We sell boxed electronic toys through chain stores, and buyers want a gesture-controlled humanoid robot for children from six years up.
We already have the remote and the charging lead. We need the robot.

1. Volume is 200,000 a year. Factory cost is at most US$9, without remote, lead and box.
2. Standing with its arms hanging, it fits in 290 mm high, 180 mm wide and 100 mm deep. It weighs at most 420 g.
3. On hard indoor floors it goes forward and back at 0.2 m/s or more and turns on the spot. Its legs must visibly stride as it goes, and it must not need a child to balance it.
4. It obeys a hand held before its chest, and our 38 kHz infrared remote. It has lit eyes and sound.
5. A child can pose head, arms and thumbs, and they stay where they are put.
6. It plays for 90 minutes on a charge and recharges within 3 hours. Our USB lead gives 5 V through a 3.5 x 1.35 mm barrel plug.
7. It passes the ASTM F963 tests: 0.45 N m of torque on head and arms, and a 67 N pull on hands and legs. The battery can be reached only with a tool.
8. The body is white with blue accents and a silver chest. No screw heads show from the front.
9. Repairers can open the body with a screwdriver and change the battery without taking head or limbs apart.
10. We are a plastic-toy moulder with hand assembly. Our tools open in a straight line, with at most one side core and only on small parts. The line has screwdrivers, soldering irons, hand presses (one heated) and glue, but no ultrasonic welding.

**Design reasoning**

**What the brief asks of the legs**

The robot must travel, turn and seem to walk without falling over. Real steps need driven hips, knees and ankles, at least six actuators, and a balance control. US$9 does not pay for that. Stiff legs on wheels are cheap, but do not stride.

I put wheels in the feet and let the legs swing. Both motors together make it slide, opposed motors turn it, and slowing one motor by turns pushes one foot ahead of the other. Two motors do all three jobs. Motors in the torso would need drive shafts through hip and knee. In the feet they keep the weight low, and only two thin wires cross those joints.

**Keeping the torso upright on free knees**

A body on free hips and knees would fold. A tie link behind each 50 mm thigh makes a parallelogram with it, so the torso stays parallel to the foot. The link's pivots lie 12 mm behind and 5 mm below hip and knee. It is an acetal bar of I section, 8 x 4.6 mm.

A rocker in the pelvis takes a pin from each thigh, so one leg goes back as the other goes forward. The stride is 15.7° forward and 12° back. The thigh stands 2° forward at rest, so the feet part by 50 x (sin 17.7° + sin 10°) = 24 mm. The 4 mm shaft that carries both tie links runs in a curved slot in each thigh, and the slot's ends stop the stride.

A hairpin spring in each thigh returns the leg to upright. The pair gives 30 N mm at rest and 42 N mm at full stride. Can the tyres overcome that? At 350 g each driven wheel carries about 0.86 N. With a friction of 0.8 it pushes 0.69 N, and two feet on 50 mm thighs give 69 N mm. They can, down to a friction of 0.49.

**Speed from a cheap motor**

A 130-size brushed motor turns at about 10,500 rpm under load. Four spur stages (9:21, 10:28, 10:28, 10:26) reduce that by 47.6 to 221 rpm. The tyre is 22.9 mm across once stretched on its hub, so the robot moves at 0.26 m/s. A first stage of 8:22 would make the reduction 56 and the speed 0.22 m/s. Striding, with one foot 0.1 m/s slower, the robot would then make only 0.17 m/s.

Three equal stages would need 3.6 each. Even from an 8-tooth pinion that is a 29-tooth axle gear of module 0.5, with a tip radius of 7.55 mm. The axle is 11 mm up, so the teeth would pass only 0.05 mm over the sole's wall, whose top is at 3.4 mm, and they need 0.5 mm.

At the wheel the motor gives 0.5 x 47.6 x 0.88⁴ = 14 mN m running and 57 mN m at the current limit. The tyre slips at 0.69 x 11.45 = 8 mN m, well before the motor stalls. If the wheel is jammed, the last gear's teeth carry 57 / 6.5 = 9 N.

The front wheel is a bare acetal idler that skids sideways in turns. Both feet use the same gearbox, not a mirrored one. That saves a set of tools, but the left and right shins then differ inside.

**Joints that stay where a child leaves them**

Plastic pinched on plastic is the cheapest friction, but a tenth of a millimetre of moulding error takes it from tight to loose. I use bought O-rings, thirteen in all, squeezed by a fifth. On the 1.5 mm cords that is 0.3 mm and on the others 0.2, so the error takes at most half of it.

An arm of about 26 g with its centre 60 mm out needs 15 N mm to stay level. The arm-lift ring, the weaker of the two at the shoulder, should give about 35 N mm, still to be measured.

The torque test exceeds any friction, so it ends on solid stops. At the shoulder 0.45 N m on a lug about 10 mm from the axis is 45 N. Spread over 2.1 x 1.4 mm that is 15 MPa on acetal and ABS. The neck's stops have yet to be worked out.

**Shells for straight-opening tools**

Head, torso and limbs are ABS half shells with 1.6 mm walls and 1.5° of draft, closed on a flat seam. Snap hooks would need undercuts, so 46 tapping screws hold robot and gearboxes together. Those that can be seen from outside enter from behind or from the inner side of the limbs. Where steel shuts on steel, as at the knee and wheel openings, faces lean 3.5°. Only the neck and the shoulder hub need a side core, for their bores.

Masking and spraying blue accents on white shells costs labour on every robot. The larger accents are separate blue mouldings: shoulder covers and palms are screwed, and the trims are located by pegs and glued. The palms' screws lie under round blue caps, 1 mm thick and glued in. To make room for these the screws are sunk 0.8 mm further, as the lower head would otherwise lie only about 0.6 mm under the palm's surface. The breastplate is moulded in silver-pigmented ABS and heat-staked from inside.

**Metal and small moving parts**

One 5 mm steel shaft carries both legs. It is headed from wire and its clip groove is rolled. Turning it from 7.5 mm bar would waste over half the bar. Fork pins and axles are cut and pointed from wire, and the tie shaft is cut to length. Gears, hubs and links are moulded in acetal, which runs on steel pins without bushes. Two of the three double gears in each foot are the same part. The tyres are TPE.

**Seeing a hand, and power for 90 minutes**

Two infrared emitters stand 10.1 mm either side of one 38 kHz receiver, which also reads the remote. A black shroud carries the receiver's tube out through the breastplate, so emitter light cannot reach it inside. Receiver, emitters and power switch sit on one main board behind the chest.

Mean play power is taken as 1.2 W for gearing by 56. Gearing by 47.6 asks up to 56 / 47.6 = 1.18 times the current of the motors, so I count on 1.2 x 1.18 = 1.42 W. A 600 mAh lithium cell holds 3.7 x 0.6 = 2.22 Wh, or 1.56 hours. A 500 mAh cell would give 1.3 hours and miss. Charging at 0.3 A takes 2 hours plus the final taper. The cell lies in a walled pocket in the back under a screwed lid, with foam behind it that lets it swell.

**Leads, assembly and service**

Every lead ends in a keyed plug on the main board. The eyes' three wires pass through the hollow neck, and the motor leads through a window in each inner thigh with slack at hip and knee.

Legs, arms and head are built first. The torso front then lies face down and takes board, legs, head and arms in view. The back, with speaker, socket and cell already in it, closes it with six screws, and the backpack goes on last. The neck's hexagon is clamped in the torso seam, so the back comes off while the head stays shut. The leads to the back have loops, so it can lie beside the front while the cell is changed.

**Check against the brief**

1. Volume: not shown yet. Every made part comes from a repeat process, but press and line hours for 200,000 a year have to be worked out. Cost: not costed, to be priced before release. Two motors, one gearbox design, the shared gear, headed wire and timed moves without encoders serve it.
2. Size: met, about 158 wide, 86 deep and 260 mm high, within 180, 100 and 290. Mass: met on estimate, 350 to 370 g of 420.
3. Speed: 0.26 m/s at 3.7 V with both motors on, to be tested near the end of a charge. Striding on one motor at a time would halve that to 0.13 m/s, a miss, so the controller keeps both motors on and slows one by turns. With the feet at 0.26 and 0.16 m/s the robot goes at 0.21, and they change places, 2 x 24 mm, in about half a second. At 3.4 V that speed sinks to about 0.19, a miss, so the controller must then slow the one foot less. Turning on hard floors: to be tested. Stride: the linkage allows 24 mm; on the floor it is to be tested. Standing unaided: met, on four wheels 25 mm ahead of and 27.5 mm behind the hips, as arms held forward shift the centre of mass by only 2 x 26 x 60 / 350 = 9 mm. Hard starts and stops, which could tip it, need a ramp in the controller and are to be tested.
4. Remote frequency and sound: met, with a 38 kHz receiver and a speaker. I must still ask for the remote's code. Eyes: their LEDs aren't in the model yet and must be added. Gesture range: to be tested.
5. Posing: to be tested.
6. Play time: 1.56 hours on paper, with little margin, to be tested. Above 2.22 / 1.5 = 1.48 W it needs a larger cell. Charging: to be tested. Plug: met, 3.5 x 1.35 mm.
7. Torque and pull: to be tested, but the fore-and-aft pull on a foot is missed, as it fails on paper at 35 N. At 67 N the wrist peg sees 67 / 19.6 = 3.4 MPa, but a pull 9 mm off its axis adds up to 67 x 9 / 12.3 = 49 MPa of bending, more than ABS's 40 or so. That is a miss too, and the peg must be thicker or of steel. Battery behind screws: met.
8. Colours: white and blue met, the moulded silver to be judged on samples. Hidden screws: met with the arms hanging, also when a hand is turned palm forward, as blue caps cover its two screws. Arms lifted aside and swung forward show theirs, which need caps too.
9. Service: met, six torso screws and two in the lid, after the backpack's one.
10. Tools and labour: met, with side cores only in neck and shoulder hub, and no welding. Spraying is not on the line's list, so the breastplate's silver is in its ABS, with its flow lines to be judged on samples.

Weak spots I accept: the sole clears the floor by about 2 mm, so carpet holds it. Without encoders it will drift off a straight line. Play in the linkage lets the body pitch by an estimated 2 to 4°. A fore-and-aft knock at the sole loads the tie link, which may yield at about 35 N there. That misses the 67 N pull, so this one I don't accept: link, shaft, pins and seats must be made well over 67 / 35 = 1.9 times as strong, as the 35 N is only an estimate, perhaps with a steel link, which adds mass and cost. A steel link alone won't do: at 67 N it carries about 67 x 89 / 12 = 500 N, some 10 mm outside the tie shaft's seat, and that bends the 4 mm shaft with 5000 / 6.3 = 800 MPa, more than its steel bears. The sizes and materials of link, shaft, pins and seats have to be worked out together. Glued trims cover the hip shaft's ends, so a leg cannot be removed without breaking one off.

The model below doesn't have the stronger linkage and wrist pegs, the eyes' LEDs or the caps for the arms' screws yet, and that holds up its release.

design.py (build123d, millimetres) builds the pieces and their assembly, and ends with product, the parts list, where each made piece names the folder of its shop programs. Its other words: bodies: what moves as one, the first standing still; joins: how the copies of a body hold; joints: a tree, each at 0 in the pose drawn; flexible: thin and springy; stops: copies that meet at the end of a range; loops: pins that close a linkage; couples: gears, screws, belts and cables; rolls: how it runs on the floor; springs: their two ends; cables: drawn only; order: each copy with the way it comes from, and how far; show: about six seconds of the product at work; set: formed after fitting; along: threaded on before the wire is fixed; yearly: how many are made in a year; spec: the ratings, loads, sizes and flows of such a product; drives: what moves each axis. Part 1 of 4:

FILE: design.py
"""Gesture-controlled toy robot. It faces -y; its left side is +x."""

import math
from functools import cache
from typing import NamedTuple

from build123d import *


# ---- Mouldings and their fastenings
WALL, DRAFT, BOSS_DRAFT, PIN_DRAFT = 1.6, 1.5, 0.75, 0.6
PLAY, GLUE_GAP, PRESS = 0.25, 0.08, 0.04  # running fit, gap under a trim, oversize of a pressed shaft under its knurl
SHUT_DRAFT, GATE_ROOM = 3.5, 0.6  # lean of an opening whose steel shuts on steel, and the room over a gate's vestige
WALL_FILLET, ROOT_FILLET = WALL / 2, WALL / 4  # inside corners between a shell's walls, and at the roots of its ribs
CLOSE, SNUG = 0.15, 0.04  # fit of a moulded bore that runs on a steel pin, and of a seat that only holds


class Screw(NamedTuple):
    """A tapping screw, and the boss, spigot and well that take it."""
    d: float
    length: float
    head: float
    pilot: float
    boss: float
    spigot: float
    well: float
    tube: float


class Ring(NamedTuple):
    """An O-ring that keeps a joint where the hand has set it, and the shaft that it sits on."""
    bore: float
    cord: float
    shaft: float

    @property
    def gap(self):
        return self.cord * (1 - SQUEEZE)

    @property
    def seat(self):
        return self.shaft + 2 * self.gap

    @property
    def groove(self):
        return self.cord + 0.4


SQUEEZE = 0.2
LEAD_IN, LEAD_ANGLE, LEAD_BLEND = 1.3, 18, 0.4  # the cone that enters an O-ring, and the radius of its edges, after ISO 3601-2
BIG = Screw(2.3, 8, 4.4, 1.8, 5, 3.9, 4.8, 7.2)
SMALL = Screw(2, 6, 3.8, 1.6, 4.4, 3.6, 4.2, 6.4)
SPIGOT, SEAT, DOWEL_TUBE = 0.8, 2.1, 5.6  # height of a spigot and of the screw's head over the seam; the post for a spigot without a screw
PEG_D, PEG_GRIP = 3, 3.5  # pegs of the trims
STAKE_D, STAKE_H, STAKE_STOCK = 4.6, 1.2, 2.6  # a staked head, and the length of stud that makes it

# ---- Sections of the shells: corners as (across, high), from -1 to 1 and from 0 to 1
SHIELD_CUT = ((-0.95, 0.9), (-0.76, 1), (0.76, 1), (0.95, 0.9))
PACK_CUT = ((-0.95, 0.88), (-0.68, 1), (0.68, 1), (0.95, 0.88))
THIGH_CUT = ((-0.96, 0.68), (-0.68, 1), (0.74, 1), (0.96, 0.68))
SHIN_CUT = ((-0.96, 0.69), (-0.68, 0.99), (0.42, 1.01), (0.93, 0.55))
FOOT_CUT = ((-0.974, 0.82), (-0.7, 1), (-0.05, 1), (0.5, 0.82), (0.88, 0.5))
ARM_CUT = ((-0.96, 0.62), (-0.56, 1), (0.56, 1), (0.96, 0.62))
BARREL_CUT = ((-0.97, 0.8), (-0.68, 1), (0.68, 1), (0.97, 0.8))

# ---- Head. Rows: z, half width, depth to the face, depth to the back, fullness of face and of back
HEAD = ((209, 10, 23.2, 8, 0.66, 0.79), (213, 12.3, 24.3, 11, 0.66, 0.79), (217, 14.5, 24.5, 13.5, 0.68, 0.79), (222, 17.1, 24.3, 16.2, 0.72, 0.79),
        (228, 18.8, 23.5, 19.5, 0.8, 0.8), (235, 19.7, 23.1, 21.7, 0.84, 0.81), (241, 20, 22.9, 21.7, 0.84, 0.81), (246, 19.6, 21.2, 20.1, 0.82, 0.8),
        (250, 18.3, 18.2, 17.6, 0.8, 0.79), (254, 15.4, 13.7, 13.6, 0.79, 0.79), (257, 10, 8.2, 8.2, 0.79, 0.79), (258.4, 3.6, 2.8, 2.8, 0.79, 0.79))
JAW_Z, JAW_SLOPE = 216, 0.17  # the head's lower edge at the seam, and its rise toward the nape
CROWN_Z = HEAD[-1][0] - GATE_ROOM  # under the crest the crown is sunk to a flat for the gates
VISOR = ((0, 238.7), (7, 243.1), (14.6, 244.2, 1), (13.5, 230.8, 1.5), (7.4, 226.8, 12), (0, 225.1, 12))
BROW = ((0, 239.3), (6.9, 243.6), (5.4, 245.6), (0, 245.6))
BROW_GEM = ((0, 241.2), (4.7, 243.7), (4, 244.7), (0, 244.7))
CHIN = ((0, 208), (3.2, 208), (7.3, 217), (5.1, 220.8), (0, 220.8))
CHEEK = ((8, 217.4), (15.4, 223.6), (11.5, 223.2), (6.6, 220))
CREST_AT, CREST_TILT, CREST_T = (0, 1, 239.4), 30, 1.6  # it goes on from above and behind
CREST = ((0, -27), (3.6, -27), (9.8, -14, 8), (9.8, 15, 8), (6.4, 27), (0, 27))
CREST_PANEL = ((0, -24.5), (2.2, -24.5), (6, -14.5), (4.6, -6), (0, -6))
CREST_PEG, CREST_SOCKET = (9, 15), (246.6, 252)
EAR_X, EAR_Z, EAR_TILT, EAR_PEG = 18.8, 232.6, 6, 5
EAR = ((9.7, -3), (9.6, 1.3), (8.8, 2), (7, 2.3), (6.6, 2.9), (4.6, 3.3), (4.2, 3.9), (2.5, 4.2), (2.3, 5.6), (1.4, 6.5), (0, 6.7))  # radius, height
EAR_STUDS = (6, 5.6, 1.4, 3.7)  # count, radius of their circle, diameter, height
HEAD_VENTS = ((11.2, 233), (11.6, 229.8))
HEAD_SCREWS = ((12, 224.6), (-12, 224.6))
NECK_D, NECK_BORE, NECK_PLATE, NECK_FLANGE, NECK_TURN = 13, 9.6, (220, 221.6), 16.6, 30  # the bore passes the eyes' plug
NECK_KEY, NECK_FOOT, NECK_SEAT = 7.2, 8.9, (210.7, 212.7)  # corner radii of its two hexagons, and where the torso's wall grips it
NECK_LUG = (4.1, 10.3)  # half width and reach of the lug that ends the head's turn
NECK_RING = Ring(13, 1, NECK_D)  # greased
EYE_Y, EYE_Z, EYE_PITCH, EYE_X = -11, 235, 3.2, 5.5  # the eye board's face, and the middle of an eye
EYE_BOARD = ((0, -7), (13, -7, 1), (13, 7, 1), (8.4, 9, 1), (8.4, 16.4, 1), (0, 16.4))
EYE_SCREWS, EYE_LEADS = ((4.6, 13.2), (-4.6, 13.2)), ((-2.5, 7.6), (0, 7.6), (2.5, 7.6))
VISOR_FLANGE, VISOR_BACK, VISOR_LEG_X = 1.2, 12.4, 11.8

# ---- Torso. Rows as for the head
CHEST = ((153, 22.6, 17.6, 18, 0.84, 0.88), (159.5, 24.2, 20.4, 20.2, 0.84, 0.88), (166, 27.6, 23.6, 21.4, 0.84, 0.9), (173, 31, 26.6, 22, 0.85, 0.9),
         (180, 34.2, 28.2, 22.4, 0.86, 0.9), (187, 34.6, 28.2, 22.5, 0.87, 0.9), (199, 30.8, 26, 22, 0.89, 0.92), (207, 28.2, 21.3, 20.8, 0.9, 0.92),
         (210.6, 26.9, 16.2, 19.4, 0.9, 0.92), (212.6, 25.2, 11, 17.4, 0.9, 0.92))
YOKE = ((19.4, 211.6), (25.6, 211.6), (22.6, 215.2), (20, 215.4))  # the collar's ends, beside the head
BELT = ((151.4, 26.4, 19.8, 21.4, 0.88, 0.92), (154, 26.5, 20.2, 21.6, 0.88, 0.92), (157.6, 26.2, 20.4, 21.5, 0.88, 0.92))
PELVIS = ((123.4, 11.5, 11.5, 14, 0.93, 0.96), (130, 16.8, 14.8, 19, 0.93, 0.97), (138, 17, 17.5, 21.6, 0.95, 0.97), (147, 17, 18.8, 22, 0.95, 0.97), (156, 17, 18.8, 20.6, 0.95, 0.95))
SHIELD = ((131.8, 6.6, 16.6), (140, 12.2, 20.4), (151, 15, 22.6), (158.8, 10.6, 22))  # z, half width, depth
BUCKLE = ((0, 144.6), (8.6, 144.6), (11, 148.3), (7.9, 152.1), (5.4, 152.1), (3.4, 150.2), (0, 150.2))
BUCKLE_TOP = ((0, 151.1), (3, 151.1), (4.7, 152.8), (3, 154.6), (0, 154.6))
BUCKLE_LOW = ((0, 135), (3.8, 135), (6.6, 137.8), (6.6, 143.6), (0, 143.6))
GROIN, GROIN_RIB = ((0, 121), (5.6, 121), (6.4, 133), (0, 133)), ((0, 121), (2.6, 121), (2.9, 131), (0, 131))
BELLY = ((0, 156), (3.6, 156), (4.2, 162.5), (8.2, 170), (5.4, 176), (0, 178))
ARCH = ((0, 179.6), (5.8, 178.4), (9.2, 175.3), (11.7, 167.4), (9.6, 167.4), (7.6, 174), (5, 176.6), (0, 177.6))  # the rim over the button
NECKLINE = ((0, 207.4), (15, 207.4), (17.2, 209.6), (0, 209.6))
PLATE = ((0, 180), (6, 178.8, 6), (9.6, 175.5), (12.2, 167.4), (14, 166.6), (28.8, 174.6, 2), (31, 187.6, 3), (26.6, 199), (22.8, 210.4), (18.8, 210.4), (15.2, 207), (0, 207))
PLATE_T, PLATE_EDGE = 1.3, 18.3  # its side edges are blunted so far before the seam
PLATE_WING = ((20, 206.4), (11.6, 197.5), (16.8, 188.9), (12.6, 176.4), (20.8, 180), (28, 188), (24.6, 198.4))
PLATE_RIB = ((28.4, 186), (20.8, 178.4), (12.4, 174.4), (14.4, 169.6), (26.6, 176.6))
SENSOR_Z, SENSOR_PITCH, EMITTER_WINDOW, RECEIVER_WINDOW, RECEIVER_NOSE = 187.2, 10.1, 6.6, 5.8, 8
BADGE = ((0, 193.7), (3.1, 193.7, 0.6), (3.7, 199.4, 0.6), (0, 199.4))
BADGE_PLAY = 0.15
BUTTON_Z, BUTTON_R, BEZEL_R = 169.2, 5, 6.5
WAIST_TRIM = ((12.2, 161.6), (14.2, 165.4), (30.3, 172.9), (38, 174), (38, 159.6), (22.6, 160.1))
PACK = ((171.5, 10, 23.9), (183, 15.5, 27.4), (193, 16, 28), (203, 15.6, 26), (211, 15, 24.7), (221, 13.5, 23))  # z, half width, depth
FIN_X, FIN_Z, FIN_Y = 9.5, 207.2, 33.8
PACK_FROM, PACK_SEAT, PACK_SCREW, PACK_PEG = 17, 22, (0, 208), (0, 174.6)
PLATE_PEGS, BADGE_PEG, WAIST_PEG = ((19.6, 193), (-19.6, 193), (0, 203)), (0, 196.4), (20.6, 164.2)
WINDOW_SEAT, WINDOW_FLANGE, EMITTER_HIGH, EMITTER_LIP = 25.4, 1, 3.9, 0.9  # the emitters' windows seat so far before the seam
RECEIVER_SEAT, RECEIVER_HIGH, RECEIVER_LIP, NOSE_TIP = 24.1, 5.6, 0.4, 30  # the receiver's window seats in the shroud's nose
RECEIVER_FLAT = RECEIVER_WINDOW / 2 + 0.05  # its flange has a flat for the gate
SHROUD_D, SHROUD_BORE = 9.9, 7.2
BUTTON_SEAT, BUTTON_PLAY, BUTTON_TRAVEL = 20.4, 0.4, 0.25  # the play keeps the button from holding its switch down
BUTTON_FLANGE, BUTTON_RECESS = BUTTON_R + 1.2, BUTTON_R + 1.7  # corner radii of its flange, and of the flange's room in the chest's sloping wall
SPEAKER_AT, GRILLE = (0, 18.8, 190), (5, 3.4, 16, 1.6)  # slots: count, pitch, length, width
CELL_Y, CELL_Z, CELL_PLAY, CELL_RIB = 11.5, 173, 0.4, 1.2  # the cell's back and middle, and its pocket
PAD, PAD_R, PAD_SQUEEZE = (32, 22, 2), 1.5, 0.3  # the foam behind it, which lets it swell
CELL_LID = ((0, -14), (16, -14, 2), (24, -5.5, 2), (24, -0.8, 2), (20, 2, 2), (12, 12, 2), (0, 12))  # about the cell's middle
LID_SCREWS, LID_RIBS = ((21.6, -3), (-21.6, -3)), (-6.5, 0.5)
SOCKET_Y, SOCKET_Z, SOCKET_PAD, SOCKET_WELL = 21.2, 143, 13, 10.8  # the charging socket's seat; its nut stands on a raised pad, free for a 10 mm socket wrench

# ---- Main board, seen from behind, about its middle
BOARD_T, BOARD_Y, BOARD_Z = 1.2, -15.2, 181
BOARD = ((0, -17.5), (17, -17.5, 1), (22, -11, 1), (22, 13.5, 1), (20.6, 17.5, 1), (0, 17.5))
BOARD_SCREWS = ((16.5, -4), (-16.5, -4))
HEADERS = {"left motor": (-10.5, -13.5, 0), "right motor": (10.5, -13.5, 0), "cell": (-18.4, 4.2, 270), "charge": (18.4, 4.2, 90), "speaker": (16.6, 13.4, 0), "eyes": (-15.6, 13.4, 0)}
PH_PITCH, PH_WIDE, PH_HIGH, PH_MATED = 2, 4.5, 6, 8  # JST PH, 2 mm pitch
LAMP_PITCH = 2.54

# ---- Arm, about the pivot in the shoulder cover: x outward, z up the arm
ARM_AT, ARM_TILT = (41.6, 0, 203.4), 18
COVER_RIM = ((3.8, 16.3), (12.6, 11.2), (14.7, 3.5), (14.4, -2.6), (11.6, -6.2), (-7.6, -14.7), (-11, -13), (-11, 13), (-8.9, 15.4))
COVER_TOP = ((2.5, 9.6), (7.6, 7.4), (9, 4), (8.8, 0.6), (3.7, -2.2), (-6.8, -2.2), (-9.4, -1.4), (-9.4, 8.4), (-7.6, 9.8))
COVER_PANEL = ((-6.5, 7.5), (2, 10.5), (10.4, 5), (11.4, -1.6), (0, -7.5), (-7.5, -4))
COVER_BAND, COVER_BAND_H = ((-5, 20), (-3, -4.6), (20, -4.6), (20, 20)), 7.8  # the ridge over the top and round the slot
COVER_H, COVER_SLOT, LIFT, LIFT_D = 13.7, 6, 70, 7
SWING_BACK, SWING_ON = 45, 135
HUB_D, HUB_BORE, HUB_KEY, HUB_FLANGE, HUB_LUG = 13.8, 8.2, 8, 17.2, 11
HUB_X = (-22.1, -20.5, -11.05, -9.25, -8)  # faces of flange, journal, key and head
HUB_RIB, HUB_PAD, HUB_SEAT_W = (-20.25, -17.35), -14.6, 9.8  # the journal runs in a rib and in the torso's wall
# Rows: z, front, back, height of the outer half, height of the inner half
BARREL = ((-22, -5.7, 5.7, 6.6, 6.6), (-13, -5.7, 5.7, 6.6, 6.6), (-9, -5.7, 5.7, 6.8, 6.6), (-5, -5.7, 5.7, 9.8, 6.6), (0, -5.7, 5.7, 11, 6.6), (4, -5.7, 5.7, 9.6, 6), (6.6, -5.7, 5.7, 6.4, 4), (7.8, -5.7, 5.7, 3.4, 2.4))
COLLAR = ((-34, -11.5, 9, 10, 10), (-26, -13, 9, 11, 11), (-19.5, -13, 8.4, 11, 10.8), (-17, -11, 7, 9.6, 9.2))
ELBOW, ELBOW_R, ELBOW_TONGUE, ELBOW_H, ELBOW_BEND, ELBOW_BACK = (-3, -33.5), 7.2, 4.6, 11.4, 90, 10
UPPER_ARM_SCREW, UPPER_ARM_DOWEL, FOREARM_SCREW = (0, -11.5), (-2, -22.5), (-2.5, -56)  # the upper arm's screw stands close under the lift's ring, and holds the barrel shut on it
FOREARM = ((-68, -12.4, 7.6, 7.6, 7.3), (-63, -14, 8.8, 10.2, 8.6), (-54, -14, 9, 13, 11.6), (-45, -14, 9, 13.4, 12.2), (-39.5, -13.6, 9, 10.4, 10.6), (-32, -12.5, 8.6, 9.6, 9.6))
FOREARM_PANEL = ((-9.4, -45.5), (-7.6, -43.5), (2.6, -43.5), (4.4, -45.5), (3.6, -65.5), (-8.6, -65.5))
CHEVRON, CHEVRON_Z = ((0, -3.2), (4.6, 0.4), (4.6, 3), (0, -0.6)), (-49, -58.5)
WRIST, WRIST_D, WRIST_FLANGE = (-2.5, -68), 5, 9
# The hand, about the wrist. Rows: z, half width, the back's x
HAND = ((-31.4, 10.2, -7), (-30.6, 10.6, -1), (-29, 10.9, 2.2), (-25, 11.4, 5.2), (-21.5, 11.8, 8.2), (-14, 12.2, 11.6), (-5, 11, 9.8), (-0.3, 9.4, 6))
HAND_BASE = -12
GRIP = ((-6.6, 2), (-9.7, -3.4), (-8.1, -8), (-0.4, -14.2), (0.2, -19.2), (-10.4, -26), (-10.6, -34))  # the edge of the white shell, from wrist to fingertips
KNUCKLE, KNUCKLE_R, KNUCKLE_W = (1.8, -23.6), 3.2, 23.4
FINGER_PITCH, HAND_PLATE = 5, ((-8, -3.2), (8, -3.2), (8, -15, 2), (5.6, -18, 2), (-5.6, -18, 2), (-8, -15, 2))
HAND_FLUTE, FLUTE_PITCH = ((-0.9, -5.6), (0.9, -5.6), (0.45, -14.4), (-0.45, -14.4)), 4.6
PALM = ((-8.9, -2.4), (-9.6, -3.4), (-8.1, -8), (-0.4, -14.2), (-1.6, -18), (-1.2, -19.5), (0, -19), (1.6, -19), (1.1, -13.4), (-6.7, -7.2), (-7.9, -3.5), (-7.2, -2.4))
PALM_CHEEK = ((-6, -8.65), (2.6, -8.8), (2.6, -14), (0.35, -13.8))  # it ties the thumb's front seat to the screw below
FINGER_PAD = ((-0.4, -17.2), (0, -19.1), (-10.5, -25.9), (-10.7, -30.6), (-12, -29.6), (-12.8, -25.2))
THUMB_AT, THUMB_Y, THUMB_W, THUMB_PIN = (-4.8, -6), -2.5, 7, 3
PALM_SCREWS, PALM_SEAT = (((-8.1, -15.5), 3.6), ((6.2, THUMB_AT[1]), THUMB_AT[0] + 0.8)), 1.3  # each with the x at which palm and hand meet
PALM_CAP = (1.7, 1)  # the cap over a screw's head: its height over the screw's seat, and its thickness
THUMB_CREASES = ((-7.6, 2.2), (-13.4, -5.6), (-9.2, -8.8))
THUMB = ((4.6, -0.6), (1.2, 2.2), (-7.5, 2), (-12, 0.4, 1), (-13.3, -4, 2), (-13, -10.8), (-11.6, -12.2, 0.6), (-10, -11.6, 0.6), (-9, -5.6, 2), (-7.2, -2.2, 1), (4.6, -2.2))
THUMB_OPEN, THUMB_SHUT, LEFT_THUMB = 9, 31, 28  # degrees from where the right thumb stands
HUB_RING, LIFT_RING, ELBOW_RING = Ring(12, 1, 12.35), Ring(7, 1.5, LIFT_D), Ring(6, 1.5, SMALL.tube)
WRIST_RING, THUMB_RING, HUB_RING_X, LIFT_RING_Y = Ring(5, 1, WRIST_D), Ring(3, 1, THUMB_PIN), sum(HUB_RIB) / 2, -3.1

# ---- Leg, about the middle of the sole: the seam leans inward as it rises
LEG_X, LEG_LEAN = 30.2, -0.043
HIP, THIGH_L, THIGH_RAKE = (0, 139), 50, 2
KNEE = (HIP[0] - THIGH_L * math.sin(math.radians(THIGH_RAKE)), HIP[1] - THIGH_L * math.cos(math.radians(THIGH_RAKE)))
KNEE_R, KNEE_TONGUE, KNEE_H = 10, 9.9, 18
STRIDE_ON, STRIDE_BACK = 15.7, 12
TIE = (12, -5)  # the tie link's pivots, from hip and knee
TIE_TOP, TIE_FOOT = (HIP[0] + TIE[0], HIP[1] + TIE[1]), (KNEE[0] + TIE[0], KNEE[1] + TIE[1])
TIE_REACH, TIE_ANGLE = math.hypot(*TIE), math.degrees(math.atan2(TIE[1], TIE[0]))
TIE_BOW, TIE_X, TIE_T, TIE_W, TIE_WEB, TIE_RIM, TIE_SLOT = ((5, 121), (4.3, 103)), -4.7, 4.6, 8, 2, 2.2, 3.8
TIE_D, TIE_SHAFT_L, LEG_PIN, LINK_PIN_L = 4, 60, 3, 20
HIP_D, HIP_HEAD_D, HIP_HEAD_H, HIP_SPAN, HIP_TAIL = 5, 7.5, 1.6, 64.6, 1.8  # one shaft for both legs, from its head to its clip
CLIP_GROOVE, CLIP_SHAFT, CLIP_D, CLIP_T, CLIP_PLAY = 3.2, 4, 7, 0.6, 0.04  # retaining washer DIN 6799 3.2
HIP_BOSS, HIP_LAND, HIP_COLLAR, HIP_SEAT = 8.4, 2.6, 17.2, (14, 16)  # the thigh's boss, its bore's length without draft, the x of its thrust face, and the pelvis's seat
HIP_RECESS = (8, 7.5)  # under the trim: its width, and how far the clip slides up in it
SPRING_WIRE, SPRING_R, SPRING_PITCH, SPRING_LEG, SPRING_X = 0.6, 5, 0.7, 14.2, 21.5  # the hairpin spring that centres each leg
SPRING_TOE = math.degrees(math.asin((SPRING_R - (TIE_D + SPRING_WIRE) / 2) / TIE_REACH))  # its legs close in on the tie shaft by this angle
SPRING_WRAP, SPRING_FREE, SPRING_LUG = 540 + 2 * SPRING_TOE, 40, (8.2, 10.4)  # 15 N mm of preload, 21 N mm at full stride
ROCKER_Z, ROCKER_PEG, ROCKER_ARM, ROCKER_Y, ROCKER_PRONG = 142.3, (-7.3, 145.6), 11, (-12.6, -10.3), (2.8, 4.6)
ROCKER_POST, ROCKER_TIPS, WASHER_HEAD = -5.5, (-4.9, -3.1), (7, 0.6)  # y of its post's end and of the forks' lead-in; its screw's washer
FORK_PIN_X, FORK_PIN_L, FORK_KNURL = 9.1, 14.5, (9.5, 14)
ROCKER_SLIP = 0.316  # a pin slides this far across its fork for each millimetre along it
TORSO_SCREWS = ((11, 205), (-11, 205), (26, 177), (-26, 177), (0, 154.5), (0, 127.9))
THIGH_SCREWS, THIGH_DOWEL, THIGH_PEGS = ((-5.5, 127.5), (-9, 136.5)), (-15, 100), ((8.2, 137), (-3, 115))  # the knee's cheeks hold the thigh's lower end together
THIGH_LEADS = (-3, 3.6, 143.8, 148.6)  # this window passes the motor's plug
THIGH = ((92, -24.8, 9, 15.2, 15.8), (100, -24.8, 10.8, 15.4, 15.8), (110, -23.9, 11.6, 15.2, 15.4), (114.5, -23.1, 12, 14.9, 13), (121.5, -21.1, 13.2, 14.2, 12.4), (128.5, -18.9, 16, 13.5, 7.2),
         (135, -16.5, 18.8, 12.4, 6.7), (141, -14, 19.8, 11.1, 6.5), (146, -11, 18, 9.6, 6.3), (149, -7.5, 11, 8, 6.1), (150.4, -3, 4, 6.2, 5.6))
THIGH_TRIM = ((1.5, 146, 3), (10, 144.4, 3), (13.2, 138, 4), (7.6, 122, 20), (5.4, 107, 6), (-1, 101.6, 6), (-9, 100.8, 6), (-15.6, 104.6, 6), (-18.4, 113, 8), (-15.8, 123, 12), (-7.6, 137.5, 12))
TRIM_T, TRIM_GROOVES, TRIM_DIMPLE = 2.7, ((-7.5, 108), (-7, 113), (-6, 118)), (6, 139.5)
SHIN = ((26, -19, 31, 21.4, 21), (38, -17, 32, 21.4, 21), (46, -16, 30.6, 21, 20.8), (55, -15.3, 28.2, 19.8, 20.2), (67, -17.6, 24, 17.2, 17.8), (80, -22.2, 18.2, 16.6, 17), (84, -21.2, 17.4, 16.2, 16.6), (87.8, -19, 17, 14, 14.4))
CALF_GUARD = ((11.5, 80), (17.6, 78), (19.2, 91), (17.6, 102.6), (14.6, 102.6), (11.5, 94))
# The foot lies along y. Rows: y, bottom, top, height of the outer half, height of the inner half
FOOT = ((-43, 9.5, 17, 10, 10), (-41.4, 6.2, 21, 15.2, 15.2), (-37.5, 3.6, 26, 20.2, 20), (-31, 2, 30.6, 23.6, 23.2), (-24, 1.8, 33.6, 24.4, 24), (-12, 1.8, 37, 24.4, 24),
        (5, 1.8, 39, 24.2, 24), (22, 1.8, 40.5, 23.8, 23.6), (33, 1.8, 40.6, 22.6, 22.4), (37.4, 1.9, 40.2, 20.4, 20.2), (39.2, 2.8, 38.6, 17, 17))
HEEL_RAKE = -0.15
INSTEP, INSTEP_H = ((-28.8, 25.5), (-25.5, 34.5), (-15.5, 43.6), (-9, 43.6), (-9, 25.5)), 10.6
FOOT_BAND = ((-33, 38), (-32.6, 27), (-33, 23), (-29.6, 18.8), (-19, 18.2), (-14, 13.1), (-11.4, 7.2), (27, 6.8), (30, 11), (46, 10.5), (46, 26), (39, 24.7), (25.6, 15.2), (-4.3, 15.6), (-10.2, 22.6),
             (-16, 25.3), (-24.4, 24.4), (-27.4, 27.4), (-27.8, 38))
ANKLE, ANKLE_R, ANKLE_H = (9.7, 33), 13.2, 24.7
SHIN_SCREWS = (KNEE, ANKLE, (-9, 49), (-33.5, 14.4), (30.5, 34))

# ---- Foot drive, the same in both feet: 9:21, 10:28, 10:28, 10:26
WHEEL_D, IDLER_D, WHEEL_W, WHEEL_WEB, RIM_D, TYRE_STRETCH, IDLER_CROWN = 22, 14, 8, 1.4, 17, 0.06, 0.8
TYRE_GROWTH, TYRE_ROOM = 0.45, 0.4  # stretched onto its rim, the tyre's radius grows by so much; the room round it as fitted
RIM_BEAD, RIM_RIBS = (1.4, 0.6, 0.8), (18, 0.8, 0.3)  # half widths and height of the bead that keeps the tyre on; count, width and height of the ribs that drive it
IDLE_AXLE, DRIVEN_AXLE = (-25, IDLER_D / 2), (27.5, WHEEL_D / 2)
AXLE_D, AXLE_L, GEAR_PIN_L, IDLER_PIN_L, PIN_SEAT = 2, 29, 8, 20, 1.7
AXLE_STUB, AXLE_RIB, AXLE_CORE = 8.5, 1.2, 1.6  # from the wheel's middle to the axle's short end; the rib under that end's boss, and the core behind it
MODULE, PRESSURE, SHIFT, ADDENDUM, BACKLASH = 0.5, 20, 0.3, 0.9, 0.1
STAGES = ((9, 21), (10, 28), (10, 28), (10, 26))
RATIO = math.prod(wheel / pinion for pinion, wheel in STAGES)
MOTOR_AT, MOTOR_X, TRAIN_ANGLES = (4.7, 17.5), 7.6, (-31, 57)
GEAR_W, PINION_W, AXLE_GEAR_W, GEAR_X = 2, 3, 2.4, (9.7, 9.7, 7.2)  # widths of the teeth, and where each double gear begins
TIP_ROOM = 0.5  # all that a gear must not touch stays so far from its tips
AXLE_KNURLS = ((AXLE_STUB - WHEEL_W / 2, AXLE_STUB + WHEEL_W / 2), (AXLE_STUB + GEAR_X[2], AXLE_STUB + GEAR_X[2] + AXLE_GEAR_W))  # under the wheel and under the gear
CASE_WALL, CASE_TOP, CASE_FOOT, SLEEVE_L, MOUNT_X = 1.3, 15.6, 4.2, 15, 18
CASE_FILLET = CASE_WALL / 2
CASE_SCREWS, CASE_MOUNTS = ((4.5, 24.3), (19, 6.9)), ((-7, 21.2), (1.5, 7.4))

# ---- Bought units
DC_MOTOR_D = 20.1  # can diameter
DC_MOTOR_FLATS = 15.1  # thickness over the can's flats
DC_MOTOR_BODY = 25  # length of the can and its end cap
DC_MOTOR_CAP = 5  # length of the end cap
DC_MOTOR_TABS = 3  # length of the terminals behind it
DC_MOTOR_SHAFT = 2  # shaft diameter, round
DC_MOTOR_SHAFT_L = 9.4  # shaft's end from the front
DC_MOTOR_TAIL = 28.6  # and its other end
DC_MOTOR_REAR = (10, 2.3)  # rear bearing of a size 130 motor: diameter, height
DC_MOTOR_BOSS = 6.1  # boss round the shaft, diameter
DC_MOTOR_BOSS_H = 1.6  # boss height
CAPACITOR_D, CAPACITOR_T, CAPACITOR_LEAD, CAPACITOR_AT = 5, 2.2, 0.5, (3.4, -7.8)  # a ceramic disc behind each motor's end cap, across its terminals
MOTOR_RPM, MOTOR_RATED, MOTOR_PEAK, STAGE_YIELD = 10500, 0.0005, 0.002, 0.88  # under load; N m, running and at the bridge's limit of 0.9 A
SPEAKER_D = 28  # outside diameter
SPEAKER_H = 5  # depth over all
SPEAKER_RIM = 2  # width of the gasket on the rim
SPEAKER_RIM_H = 0.6  # gasket thickness
SPEAKER_TRAY = 2.6  # basket depth, rim to floor
SPEAKER_FLOOR = 22  # diameter of the basket's floor
SPEAKER_CUP = 13.5  # magnet cup diameter
SPEAKER_VENT = 2.2  # vents in the floor
SPEAKER_OPEN = SPEAKER_D - 2 * SPEAKER_RIM
CELL, CELL_BOARD = (37, 25, 7), 4  # 702535
TACT_SWITCH_W = 6  # body, both ways
TACT_SWITCH_H = 11  # height of the button's top over the board
TACT_SWITCH_HB = 3.5  # height of the body over the board
TACT_SWITCH_BUTTON = 3.5  # button diameter
TACT_SWITCH_PX = 6.5  # terminals apart along x, middle of hole or pad
TACT_SWITCH_PY = 4.5  # terminals apart along y
TACT_SWITCH_LEG = 0.7  # terminal width
TACT_SWITCH_PIN = 3.5  # terminal length below the board's top
TACT_SWITCH_SPAN = 7  # width over the terminals
# The charging socket takes a DC plug 3.5 x 1.35.
DC_PANEL_SOCKET_PIN = 1.3  # centre pin
DC_PANEL_SOCKET_MOUTH = 3.9  # opening for the plug
DC_PANEL_SOCKET_FLANGE = 10.2  # flange diameter
DC_PANEL_SOCKET_FLANGE_H = 1.5  # flange height
DC_PANEL_SOCKET_NECK = 8  # major diameter of the neck's thread
DC_PANEL_SOCKET_FLATS = 7.3  # across the neck's two flats
DC_PANEL_SOCKET_LEN = 12  # neck length behind the panel's front
DC_PANEL_SOCKET_DEEP = 9  # depth that the plug enters
DC_PANEL_SOCKET_PANEL = 2  # panel thickness as drawn
DC_PANEL_SOCKET_NUT = 10  # nut, across flats
DC_PANEL_SOCKET_NUT_H = 2  # nut height
DC_PANEL_SOCKET_TAGS = [[0, 0], [0, -2.6], [0, 2.6]]  # solder tags, as [x, y]: centre pin, sleeve, switch
DC_PANEL_SOCKET_TAG = [1.6, 0.3, 5]  # tag: width, thickness, length


# ---- Modelling aids
X, Y, Z = Vector(1, 0, 0), Vector(0, 1, 0), Vector(0, 0, 1)
FAR = 60  # past every shell


class Half(NamedTuple):
    """One side of a seam. A place in it is (a, z) on the seam and h, its height along the pull of the mould."""
    axis: str
    side: int
    lean: float = 0

    @property
    def pull(self):
        return (X if self.axis == "x" else Y) * self.side

    def at(self, a, z, h=0):
        return (Y if self.axis == "x" else X) * a + Vector(self.lean * z, 0, z) + self.pull * h

    def plane(self, a, z, h=0):
        return Plane(self.at(a, z, h), x_dir=Y if self.axis == "x" else X, z_dir=self.pull)


FRONT, BACK = Half("y", -1), Half("y", 1)
OUTER, INNER = Half("x", 1), Half("x", -1)
LEG_OUTER, LEG_INNER = Half("x", 1, LEG_LEAN), Half("x", -1, LEG_LEAN)


def slope(degrees):
    return math.tan(math.radians(degrees))


def polar(centre, radius, degrees):
    return centre[0] + radius * math.cos(math.radians(degrees)), centre[1] + radius * math.sin(math.radians(degrees))


def shifted(points, a, z):
    return tuple((p[0] + a, p[1] + z, *p[2:]) for p in points)


def flipped(points):
    return tuple((-p[0], *p[1:]) for p in reversed(points))


def paired(points):
    return (*points, *flipped(points))


def whole(points):
    """A symmetric outline from its half, which begins and ends on the middle line."""
    ring = (*points, *flipped(points[1:-1]))
    return tuple(p for k, p in enumerate(ring) if p[0] or p[1] != ring[k - 1][1])


def oblong(a0, a1, z0, z1, radius=0):
    return (a0, z0, radius), (a1, z0, radius), (a1, z1, radius), (a0, z1, radius)


def corners(points):
    """Each corner with the directions toward its two neighbours."""
    spots = [Vector(p[0], p[1]) for p in points]
    return [(p, (spots[k - 1] - p).normalized(), (spots[(k + 1) % len(spots)] - p).normalized()) for k, p in enumerate(spots)]


def inset(points, depth):
    """The outline with every side moved inward by depth."""
    turn = math.copysign(1, sum(p[0] * q[1] - q[0] * p[1] for p, q in zip(points, (*points[1:], points[0]))))
    moved = []
    for given, (p, back, on) in zip(points, corners(points)):
        m, n = back.cross(Z) * turn, Z.cross(on) * turn
        p += (m + n) * (depth / (1 + m.dot(n)))
        moved.append((p.X, p.Y, *given[2:]))
    return tuple(moved)


def outline(half, points, h):
    """A closed wire at height h; a corner's third number rounds it."""
    edges, ends = [], []
    for given, (p, back, on) in zip(points, corners(points)):
        radius, angle = sum(given[2:]), math.radians(back.get_angle(on)) / 2
        arc = [p + back * (radius / math.tan(angle)), p + (back + on).normalized() * (radius / math.sin(angle) - radius), p + on * (radius / math.tan(angle))] if radius else [p]
        ends.append([half.at(q.X, q.Y, h) for q in arc])
    for arc, following in zip(ends, (*ends[1:], ends[0])):
        if len(arc) > 1:
            edges.append(Edge.make_three_point_arc(*arc))
        edges.append(Edge.make_line(arc[-1], following[0]))
    return Wire(edges)


def stack(half, points, *levels):
    """A solid through the outline at each (height, inset)."""
    return Solid.make_loft([outline(half, inset(points, depth), h) for h, depth in levels], ruled=True)


def prism(half, points, low=-2, high=FAR / 2, draft=DRAFT, true_at=0):
    """The outline drawn along the pull. It narrows as it rises (widens, if draft is negative), and has its size at true_at."""
    return stack(half, points, *((h, (h - true_at) * slope(draft)) for h in (low, high)))


def turned(half, centre, profile):
    """A round feature about the pull, from its (radius, height) profile."""
    plane = half.plane(*centre)
    ring = [(0, profile[0][1]), *profile, (0, profile[-1][1])]
    points = [plane.from_local_coords((r, 0, h)) for k, (r, h) in enumerate(ring) if (r, h) != ring[k - 1] or not k]
    return Solid.revolve(Face(Wire.make_polygon(points)), 360, Axis(plane.origin, plane.z_dir))


def post(half, centre, d, start, end, draft=BOSS_DRAFT):
    """A round post or hole, d across at start, that widens toward end."""
    return turned(half, centre, ((d / 2, start), (d / 2 + abs(end - start) * slope(draft), end)))


def behind(half, h=0):
    """All that lies on the other side of the seam."""
    return prism(half, oblong(-2 * FAR, 2 * FAR, -3 * FAR, 5 * FAR), -FAR, h, 0)


def flowing(rows):
    """Many rows on curves that pass through the given ones and never overshoot them."""
    steps = [math.dist(a[:4], b[:4]) for a, b in zip(rows, rows[1:])]
    rates = [[(v - u) / step for u, v in zip(a, b)] for a, b, step in zip(rows, rows[1:], steps)]
    ways = [rates[0], *([2 * p * q / (p + q) if p * q > 0 else 0 for p, q in zip(a, b)] for a, b in zip(rates, rates[1:])), rates[-1]]
    fine = [rows[0]]
    for k, step in enumerate(steps):
        count = math.ceil(step / 0.15)
        for t in ((i + 1) / count for i in range(count)):
            fine.append([(1 + 2 * t) * (1 - t) ** 2 * a + t * (1 - t) ** 2 * step * p + t * t * (3 - 2 * t) * b + t * t * (t - 1) * step * q for a, b, p, q in zip(rows[k], rows[k + 1], ways[k], ways[k + 1])])
    return fine


def grown(fine, by):
    """The rows of the surface that lies outside by so much, or inside if that is negative."""
    if not by:
        return fine
    first, last, reach = fine[0][0], fine[-1][0], abs(by)
    rows = []
    for row in fine:
        s = first - by * 0.9 ** (by > 0) + (row[0] - first) * (1 + 2 * by * 0.9 ** (by > 0) / (last - first))
        near = [(r, math.copysign(math.sqrt(reach ** 2 - (r[0] - s) ** 2), by)) for r in fine if abs(r[0] - s) < reach] or [(row, by)]
        outer, inner = (max, min) if by > 0 else (min, max)
        rows.append([s, inner(r[1] - d for r, d in near), outer(r[2] + d for r, d in near), outer(r[3] + d for r, d in near), *max(near, key=lambda n: abs(n[1]))[0][4:]])
    return rows


def section(cut, fullness):
    """Control points of a half section: softly creased at the corners of cut, or round and as full as asked."""
    if not cut:
        rise = 0.26 + max(fullness - 0.79, 0) * 1.2
        return [(-1, 0), (-0.988, rise), (-fullness, fullness), (0, 1.5 - fullness / 2), (fullness, fullness), (0.988, rise), (1, 0)]
    points = [(-1, 0)]
    for p, back, on in corners(((-1, 0), *cut, (1, 0)))[1:-1]:
        points += [(q.X, q.Y) for q in (p + back * 0.085, p, p + on * 0.085)]
    return [*points, (1, 0)]


def stations(fine):
    """Rows at even steps: a loft through uneven sections bulges."""
    run = [0]
    for a, b in zip(fine, fine[1:]):
        run.append(run[-1] + math.dist(a[:4], b[:4]))
    count = min(max(round(run[-1] / 3), 5), 30)
    return [fine[min(range(len(run)), key=lambda i: abs(run[i] - run[-1] * k / count))] for k in range(count + 1)]


def curve(points):
    return Edge.make_bspline(points, [0] * 3 + list(range(len(points) - 2)) + [len(points) - 3] * 3, 3)


@cache
def body(half, rows, cut=None, grow=0, lying=False, rake=0, past=1.5):
    """A smooth half body through rows (s, from, to, height, fullness) along z, or along a if it is lying. It reaches past the seam, and both ends lean in for draft."""
    rows, wires = stations(grown(flowing(rows), grow)), []
    for s, a0, a1, high, *fullness in rows:
        share, points = (s - rows[0][0]) / (rows[-1][0] - rows[0][0]), []
        for across, up in section(cut, sum(fullness)):
            a, h = (a0 + a1 + across * (a1 - a0)) / 2, up * high if up else grow / 4 - past
            along = s + (1 - 2 * share) * slope(DRAFT) * h + rake * share ** 3 * (a - (a0 + a1) / 2)
            points.append(half.at(along, a, h) if lying else half.at(a, along, h))
        wires.append(Wire([curve(points), Edge.make_line(points[-1], points[0])]))
    return Solid.make_loft(wires)


def trunk_rows(half, rows):
    k = half.side > 0 and len(rows[0]) > 3
    return tuple((r[0], -r[1], r[1], r[2 + k], *r[4 + k:5 + k]) for r in rows)


def trunk(half, rows, grow=0, cut=None, past=1.5):
    """Front or back half of a body that is symmetric about the middle plane."""
    return body(half, trunk_rows(half, rows), cut, grow, past=past)


@cache
def both_halves(rows, grow):
    """The same body in one, for the trims that lie across its seam."""
    front, back = (grown(flowing(trunk_rows(half, rows)), grow) for half in (FRONT, BACK))
    wires = []
    for row in stations(front):
        sides = ((FRONT, row), (BACK, min(back, key=lambda r: abs(r[0] - row[0]))))
        wires.append(Wire([curve([half.at(across * row[2], row[0], up * r[3]) for across, up in section(None, r[4])]) for half, r in sides]))
    return Solid.make_loft(wires)


def limb(half, rows, cut, grow=0, **more):
    """Outer or inner half of a limb."""
    return body(half, tuple((*r[:3], r[3 + (half.side < 0)]) for r in rows), cut, grow, **more)


def pillow(half, rim, top, high, grow=0):
    """A cushion that rises from the outline rim and rounds over into the flat outline top."""
    rim, top, wires = inset(rim, -grow), inset(top, -grow / 4), []
    profile = Edge.make_bezier((0, -0.1), (0.09, 0.8), (0.02, 0.9), (1, 1))
    for share, up, _ in (profile @ (k / 12) for k in range(13)):
        wires.append(outline(half, [(p[0] + (q[0] - p[0]) * share, p[1] + (q[1] - p[1]) * share, 1.2) for p, q in zip(rim, top)], up * (high + grow)))
    return Solid.make_loft(wires)


def common(a, b):
    return Part(ShapeList(a.intersect(b)).solids())


def relief(half, surface, points, true_at, low=-0.5):
    """The part of a raised surface that lies within an outline."""
    return common(surface, prism(half, points, low, true_at + 9, true_at=true_at))


def disc(half, centre, radius, high, edge=1.2):
    """A round cheek with a bevelled edge."""
    return turned(half, centre, ((radius, -1), (radius - (high - edge) * slope(1), high - edge), (radius - edge - high * slope(1), high)))


def ring(half, centre, profile):
    """A round bead or groove about the pull, from its closed (radius, height) profile."""
    plane = half.plane(*centre)
    return Solid.revolve(Face(Wire.make_polygon([plane.from_local_coords((r, 0, h)) for r, h in profile])), 360, Axis(plane.origin, plane.z_dir))


def ring_groove(half, centre, radius, high):
    return ring(half, centre, ((radius - 1.1, high + 0.5), (radius - 0.3, high - 0.5), (radius + 0.3, high - 0.5), (radius + 1.1, high + 0.5)))


def rod(start, way, *profile):
    """A round feature about a line, from its (radius, distance along) profile."""
    return Plane(start, z_dir=way).location * turned(OUTER, (0, 0), profile).rotate(Axis.Y, -90)


def rib(half, points, start=-2):
    """A rib or pad that stands on a shell's inside and ends at the height start."""
    return prism(half, points, start, FAR / 2 + 2, -BOSS_DRAFT, max(start, 0))


def notch(half, points, high):
    """An opening that reaches from the seam to that height."""
    return prism(half, points, -2.5, high, 1)


def shut_notch(half, points, high, true_at=None):
    """An opening whose steel runs on past the wall, where the core shuts on the cavity. It has its size half way up, or at true_at."""
    return prism(half, points, -2.5, high, SHUT_DRAFT, true_at or high / 2)


def height(shape, half, place):
    """How far the shape reaches from the seam at that place."""
    start = half.at(*place)
    return max((point - start).dot(half.pull) for point, _ in shape.find_intersection_points(Axis(start, half.pull)))


def bosses(half, places, screw, d=0, start=-2):
    return [post(half, place, (d or screw.boss) + 2 * min(start, 0) * slope(BOSS_DRAFT), start, FAR / 2) for place in places]


def tubes(half, places, screw):
    return bosses(half, places, screw, screw.tube)


def ring_pivot(half, place, d, start):
    """A pivot that is pushed through an O-ring. It has its size at start, and ends before that in a cone with rounded edges."""
    tip = start - LEAD_IN
    with BuildPart() as pivot:
        add(turned(half, place, ((d / 2 - LEAD_IN * slope(LEAD_ANGLE), tip), (d / 2, start), (d / 2 + (FAR / 2 - start) * slope(BOSS_DRAFT), FAR / 2))))
        fillet(pivot.edges().filter_by(GeomType.CIRCLE).sort_by(SortBy.RADIUS)[:2], LEAD_BLEND)
    return pivot.part


def spigots(half, places, screw, face=0):
    return [turned(half, place, ((screw.spigot / 2 - 0.25, face - SPIGOT), (screw.spigot / 2, face + 0.25 - SPIGOT), (screw.spigot / 2, face + 0.6))) for place in places]


def pilots(half, places, screw, room, start=-SPIGOT):
    """Cored holes with a lead-in, down to the wall or as deep as a core pin bears."""
    r, ends = screw.pilot / 2 + 0.03, [min(height(room, half, place) - 0.4, start + 9.5 * screw.pilot) for place in places]
    return [turned(half, place, ((r + 0.22, start - 0.05), (r, start + 0.2), (r - (end - start) * slope(PIN_DRAFT), end))) for place, end in zip(places, ends)]


def wells(half, places, screw, seat=SEAT):
    """The socket for the spigot, the clearance hole and the well that the screw's head sinks into."""
    socket, hole, well = screw.spigot / 2 + 0.08, screw.d / 2 + 0.1, screw.well / 2
    floor = seat - SEAT + SPIGOT + 0.1
    return [turned(half, place, ((socket, floor - 1.5), (socket, floor), (hole, floor), (hole, seat), (well, seat), (well + (FAR / 2 - seat) * slope(BOSS_DRAFT), FAR / 2))) for place in places]


def dowel_socket(half, place, room):
    """It takes a spigot that has no screw, and keeps two halves from turning on each other."""
    r, end = (SMALL.spigot + SNUG) / 2, height(room, half, place) - 0.4
    return turned(half, place, ((r + 0.45, -0.3), (r, 0.15), (r, SPIGOT + 0.1), (r - end * slope(PIN_DRAFT), end)))


def hollow(room, *furniture):
    """The room inside a shell, less the bosses and ribs that stand in it."""
    for item in furniture:
        room = room.cut(item)
    return Part(ShapeList(room.solids()))


def rooted(room, *furniture):
    """The room less its ribs, with a fillet where each stands on the wall."""
    for item in furniture:
        room = hollow(room, item).solid()
        wall = room.faces().sort_by(SortBy.AREA)[-1]
        room = room.fillet(ROOT_FILLET, min(wall.inner_wires(), key=lambda loop: item.distance_to(loop @ 0)).edges())
    return room


def other_hand(part):
    with BuildPart() as twin:
        add(part)
        mirror(about=Plane.YZ, mode=Mode.REPLACE)
    return twin.part


# ---- Head
CREST_PLACE = Pos(CREST_AT) * Rot(-CREST_TILT, 0, 0)
EAR_PLACE = Pos(EAR_X, 0, EAR_Z) * Rot(0, 90 + EAR_TILT, 0)
EAR_PLACES = (EAR_PLACE, Rot(0, 0, 180) * EAR_PLACE)
EYE_POSTS = shifted(EYE_SCREWS, 0, EYE_Z)


def jaw_cut():
    return prism(OUTER, ((-FAR, JAW_Z - FAR * JAW_SLOPE), (FAR, JAW_Z + FAR * JAW_SLOPE), (FAR, JAW_Z - FAR), (-FAR, JAW_Z - FAR)), -FAR, FAR, 0)


def crown_cut(half, wall=0):
    return prism(half, oblong(-FAR / 3, FAR / 3, CROWN_Z - wall, CROWN_Z + 5), -2, FAR / 3, -DRAFT)


def head_openings(half):
    ears = [place * rod((0, 0, 0), Z, (EAR_PEG / 2, -3), (EAR_PEG / 2, 3)) for place in EAR_PLACES]
    if half == FRONT:
        return [*ears, prism(half, whole(VISOR), 8, 26, 1, 20)]
    vents = [post(half, place, 1.5, 22, 8, 1) for place in paired(HEAD_VENTS)]
    return [*ears, *vents, prism(half, oblong(-1.5, 1.5, *CREST_SOCKET), 8, 24, 1, 17)]


def head_shell(half):
    """Either half of the helmet, with the plate that grips the neck."""
    room, low, high = hollow(trunk(half, HEAD, -WALL), crown_cut(half, WALL)), *NECK_PLATE
    plate = prism(half, oblong(-FAR / 2, FAR / 2, low + 0.1, high - 0.1), -2, FAR / 2, -0.5)
    with BuildPart() as shell:
        add(trunk(half, HEAD))
        if half == FRONT:
            for points, proud in ((whole(BROW), 0.9), (whole(BROW_GEM), 1.4), (whole(CHIN), 0.9), (CHEEK, 0.4), (flipped(CHEEK), 0.4)):
                add(relief(half, trunk(half, HEAD, proud), points, 22, 8))
        add([behind(half), jaw_cut(), crown_cut(half)], mode=Mode.SUBTRACT)
        if half == FRONT:
            stop = NECK_LUG[0] * math.cos(math.radians(NECK_TURN)) + NECK_LUG[1] * math.sin(math.radians(NECK_TURN)) + 0.1
            stops = [rib(half, oblong(*sorted((s * stop, s * (stop + 3))), high - 0.6, high + 2.2), 1) for s in (1, -1)]
            add(hollow(room, plate, *stops, *bosses(half, HEAD_SCREWS, SMALL), *bosses(half, EYE_POSTS, SMALL, start=-EYE_Y)), mode=Mode.SUBTRACT)
            add(spigots(half, HEAD_SCREWS, SMALL))
            add(pilots(half, HEAD_SCREWS, SMALL, room) + pilots(half, EYE_POSTS, SMALL, room, -EYE_Y), mode=Mode.SUBTRACT)
        else:
            add(hollow(room, plate, *tubes(half, HEAD_SCREWS, SMALL)), mode=Mode.SUBTRACT)
            add(wells(half, HEAD_SCREWS, SMALL), mode=Mode.SUBTRACT)
        add([*head_openings(half), rod((0, 0, 0), Z, (NECK_RING.seat / 2, low - 1), (NECK_RING.seat / 2, high + 1))], mode=Mode.SUBTRACT)
    return shell.part


def make_head_front():
    return head_shell(FRONT)


def make_head_back():
    return head_shell(BACK)

def make_visor():
    """A smoked lens with a flange behind the window, and two legs that the eye board presses on."""
    flange = trunk(FRONT, HEAD, -WALL - 0.15)
    with BuildPart() as visor:
        add(common(trunk(FRONT, HEAD, -0.25), prism(FRONT, inset(whole(VISOR), 0.15), VISOR_BACK, 26, 1, 20)))
        add(common(flange, prism(FRONT, inset(whole(VISOR), -VISOR_FLANGE), VISOR_BACK, 26, 1, 20)))
        add(trunk(FRONT, HEAD, -WALL - 1.35), mode=Mode.SUBTRACT)
        add([common(flange, rib(FRONT, points, 0.05 - EYE_Y)) for points in sides(VISOR_LEG_X - 0.6, VISOR_LEG_X + 0.6, EYE_Z - 2, EYE_Z + 4)])
    return visor.part


def crest_skin(grow):
    return CREST_PLACE.inverse() * both_halves(HEAD, grow)


def make_crest():
    def plan(points):
        return Rot(90, 0, 0) * prism(BACK, flipped(tuple((p[0], -p[1], *p[2:]) for p in whole(points))), 0, 26, true_at=18)

    with BuildPart() as crest:
        add(common(crest_skin(CREST_T), plan(CREST)))
        add(common(crest_skin(CREST_T + 0.5), plan(CREST_PANEL)))
        add(hollow(crest_skin(GLUE_GAP), rod((0, CREST_PEG[0], CREST_PEG[1]), Z, (1, 0), (1.3, 0.3), (1.35, 8))), mode=Mode.SUBTRACT)
    return crest.part


def ear_seat(grow):
    return EAR_PLACE.inverse() * both_halves(tuple((*r[:3], r[2], r[4], r[4]) for r in HEAD), grow)


def make_ear():
    r, (count, circle, d, high) = EAR_PEG / 2 - GLUE_GAP, EAR_STUDS
    with BuildPart() as ear:
        with BuildSketch(Plane.XZ):
            Polygon((0, EAR[0][1]), *EAR, align=None)
        revolve(axis=Axis.Z)
        with Locations((0, 0, high - 1.2)), PolarLocations(circle, count, 30):
            Cone(d / 2, d / 3, 1.2, align=(Align.CENTER, Align.CENTER, Align.MIN))
        add(ear_seat(GLUE_GAP), mode=Mode.SUBTRACT)
        add(rod((0, 0, 0), Z, (r - 0.3, -2.8), (r, -2.5), (r, 1.6)))
        add(rod((0, 0, 0), Z, (1.35, -3), (1.2, 4)), mode=Mode.SUBTRACT)
    return ear.part


def neck_bore(shank=3):
    return rod((0, 0, 0), Z, (NECK_BORE / 2 + 0.2, NECK_SEAT[0] - WALL - shank), (NECK_BORE / 2 + 0.2, NECK_SEAT[0] - WALL - 1), (NECK_BORE / 2, NECK_PLATE[1] + 3))


def neck_key(radius, low, high):
    with BuildPart() as key:
        with BuildSketch(Plane.XY.offset(low)):
            RegularPolygon(radius, 6)
        extrude(amount=high - low)
    return key.part


def make_neck():
    """A hollow spool. The head turns on it, and its hexagon lies in the torso's seam, so that the back comes off while the head stays shut."""
    (low, high), (foot, shoulder) = NECK_PLATE, NECK_SEAT
    rim, journal = NECK_FLANGE / 2, NECK_D / 2
    with BuildPart() as neck:
        with BuildSketch(Plane.XZ):
            Polygon((0, shoulder - 0.1), (rim - 0.8, shoulder), (rim - 0.8, low - 1.5), (rim, low - 1.4), (rim, low - 0.2), (journal, low - 0.1), (journal, high + 0.1), (rim, high + 0.2), (rim, high + 1.6), (0, high + 1.9), align=None)
        revolve(axis=Axis.Z)
        add(prism(FRONT, oblong(-NECK_LUG[0], NECK_LUG[0], high + 0.35, high + 1.55), journal - 1, NECK_LUG[1], 0.5, NECK_LUG[1]))
        add(neck_key(NECK_KEY, foot - 0.5, shoulder + 0.5))
        add(common(neck_key(NECK_FOOT, foot - 2 * WALL, shoulder), rod((0, 0, 0), Z, (0, foot - WALL - 0.1), (NECK_FOOT + 1, foot - WALL + 0.1), (NECK_FOOT + 1, foot - 0.1), (0, foot + 0.15))))
        add(neck_bore(), mode=Mode.SUBTRACT)
    return neck.part


def make_eye_board():
    with BuildPart() as board:
        add(Face(outline(FRONT, whole(EYE_BOARD), 0)).rotate(Axis.X, -90))
        extrude(amount=BOARD_T, dir=Z)
        with Locations(*EYE_SCREWS):
            Hole(1.1)
        with Locations(*EYE_LEADS):
            Hole(0.4)
    return board.part


# ---- Torso
ARM_PLACES = {1: Pos(ARM_AT) * Rot(0, -ARM_TILT, 0), -1: Pos(-ARM_AT[0], *ARM_AT[1:]) * Rot(0, ARM_TILT, 0)}
SENSORS = ((-SENSOR_PITCH, EMITTER_WINDOW), (0, RECEIVER_NOSE), (SENSOR_PITCH, EMITTER_WINDOW))
BOARD_POSTS, LID_POSTS = shifted(BOARD_SCREWS, 0, BOARD_Z), shifted(LID_SCREWS, 0, CELL_Z)
LID_Y = CELL_Y - CELL[2]
BADGE_SEAT = (*BADGE[:2], *shifted(BADGE[2:], 0, GATE_ROOM - BADGE_PLAY))  # room for the gate on the badge's top edge
FINS = ((FIN_X, FIN_Z), (-FIN_X, FIN_Z))
SHROUD_FOOT = 0.05 - BOARD_Y
SHROUD_H = WINDOW_SEAT - WINDOW_FLANGE - SHROUD_FOOT
BUTTON_STEM = TACT_SWITCH_H - BOARD_Y - BUTTON_SEAT  # the switch reaches so far into the button
PELVIS_SIDE = (13.6, 19)  # between these the pelvis's side wall lies


def at_shoulders(solid):
    """A feature of the left shoulder, given about its arm, and its twin."""
    left = ARM_PLACES[1] * solid
    return [left, left.mirror(Plane.YZ)]


def hexagon(radius):
    return tuple(polar((0, BUTTON_Z), radius, 60 * k) for k in range(6))


def sides(x0, x1, z0, z1, radius=0):
    return oblong(x0, x1, z0, z1, radius), oblong(-x1, -x0, z0, z1, radius)


def torso_room(half, wall):
    with BuildPart() as room:
        for rows, past in ((CHEST, 1.5), (BELT, 2), (PELVIS, 2.5)):
            add(trunk(half, rows, -wall, past=past))
        if half == FRONT:
            add(trunk(half, SHIELD, -wall, SHIELD_CUT, 3))
    return room.part


def back_room():
    """The back's room with its inside corners rounded, and the cell's pocket standing in it."""
    def rounded(rows, past, *ends):
        room = trunk(BACK, rows, -WALL, past=past)
        floors = room.faces().filter_by(GeomType.PLANE).sort_by(Axis.Z)
        return room.fillet(WALL_FILLET, [floors[end].edges().sort_by(SortBy.LENGTH)[-1] for end in ends])

    with BuildPart() as room:
        add(rooted(rounded(CHEST, 1.5, -1), *cell_pocket()))
        add(rounded(BELT, 2, 0, -1))
        add(rounded(PELVIS, 2.5, 0))
    return room.part


def torso_notches(half):
    """The openings in the rim, for neck, shoulders, hip shaft, the thighs' fork pins and leads, and the tie shaft."""
    hip, tie, top = (HIP_D + SNUG) / 2, (TIE_D + SNUG) / 2, ROCKER_PEG[1] + 3.3
    found = [neck_key(NECK_KEY + SNUG, NECK_SEAT[0] - 1, NECK_SEAT[1] + 1), rod((0, *HIP), X, (hip, -PELVIS_SIDE[1]), (hip, PELVIS_SIDE[1])),
             *at_shoulders(rod((0, 0, 0), X, (HUB_RING.seat / 2, HUB_X[0]), (HUB_RING.seat / 2, HUB_X[2] + 1)))]
    if half == FRONT:
        ways = ((ROCKER_PEG[1] - 3.5, top, 0.2 - ROCKER_Y[0], LEG_PIN / 2 - ROCKER_PEG[0]), (HIP[1] + 0.3, ROCKER_PEG[1], hip + 0.02))
    else:
        ways = ((ROCKER_PEG[1] - 0.6, top, 2.5), (TIE_TOP[1] - tie, TIE_TOP[1] + tie, TIE_TOP[0] + tie, TIE_TOP[0]), (TIE_TOP[1], HIP[1] - 0.3, hip + 0.02))
    return found + [shut_notch(half, points, *depths) for low, high, *depths in ways for points in sides(*PELVIS_SIDE, low, high)]


def torso_openings(half):
    found = [*torso_notches(half), *(post(half, place, PEG_D, 22, 10, 0) for place in paired((WAIST_PEG,)))]
    if half == FRONT:
        return found + [prism(half, hexagon(BUTTON_R + 0.3), BUTTON_SEAT - 1, 30, 0.6, 25), *(post(half, (x, SENSOR_Z), d + 0.2, 30, 22) for x, d in SENSORS),
                        *(post(half, place, PEG_D, 31, 17, 0) for place in (*PLATE_PEGS, BADGE_PEG))]
    socket = common(post(half, (0, SOCKET_Z), DC_PANEL_SOCKET_NECK + 0.2, 24, 18, 0), notch(half, oblong(-9, 9, SOCKET_Z - DC_PANEL_SOCKET_FLATS / 2 - 0.5, SOCKET_Z + DC_PANEL_SOCKET_FLATS / 2 + 0.5), 24))
    return found + [post(half, SPEAKER_AT[::2], SPEAKER_OPEN, 25, 16, 1), socket, post(half, PACK_PEG, PEG_D, 24, 17, 0),
                    post(half, PACK_SCREW, SMALL.pilot - 0.15, PACK_SEAT - SMALL.length - 3, 23, PIN_DRAFT)]
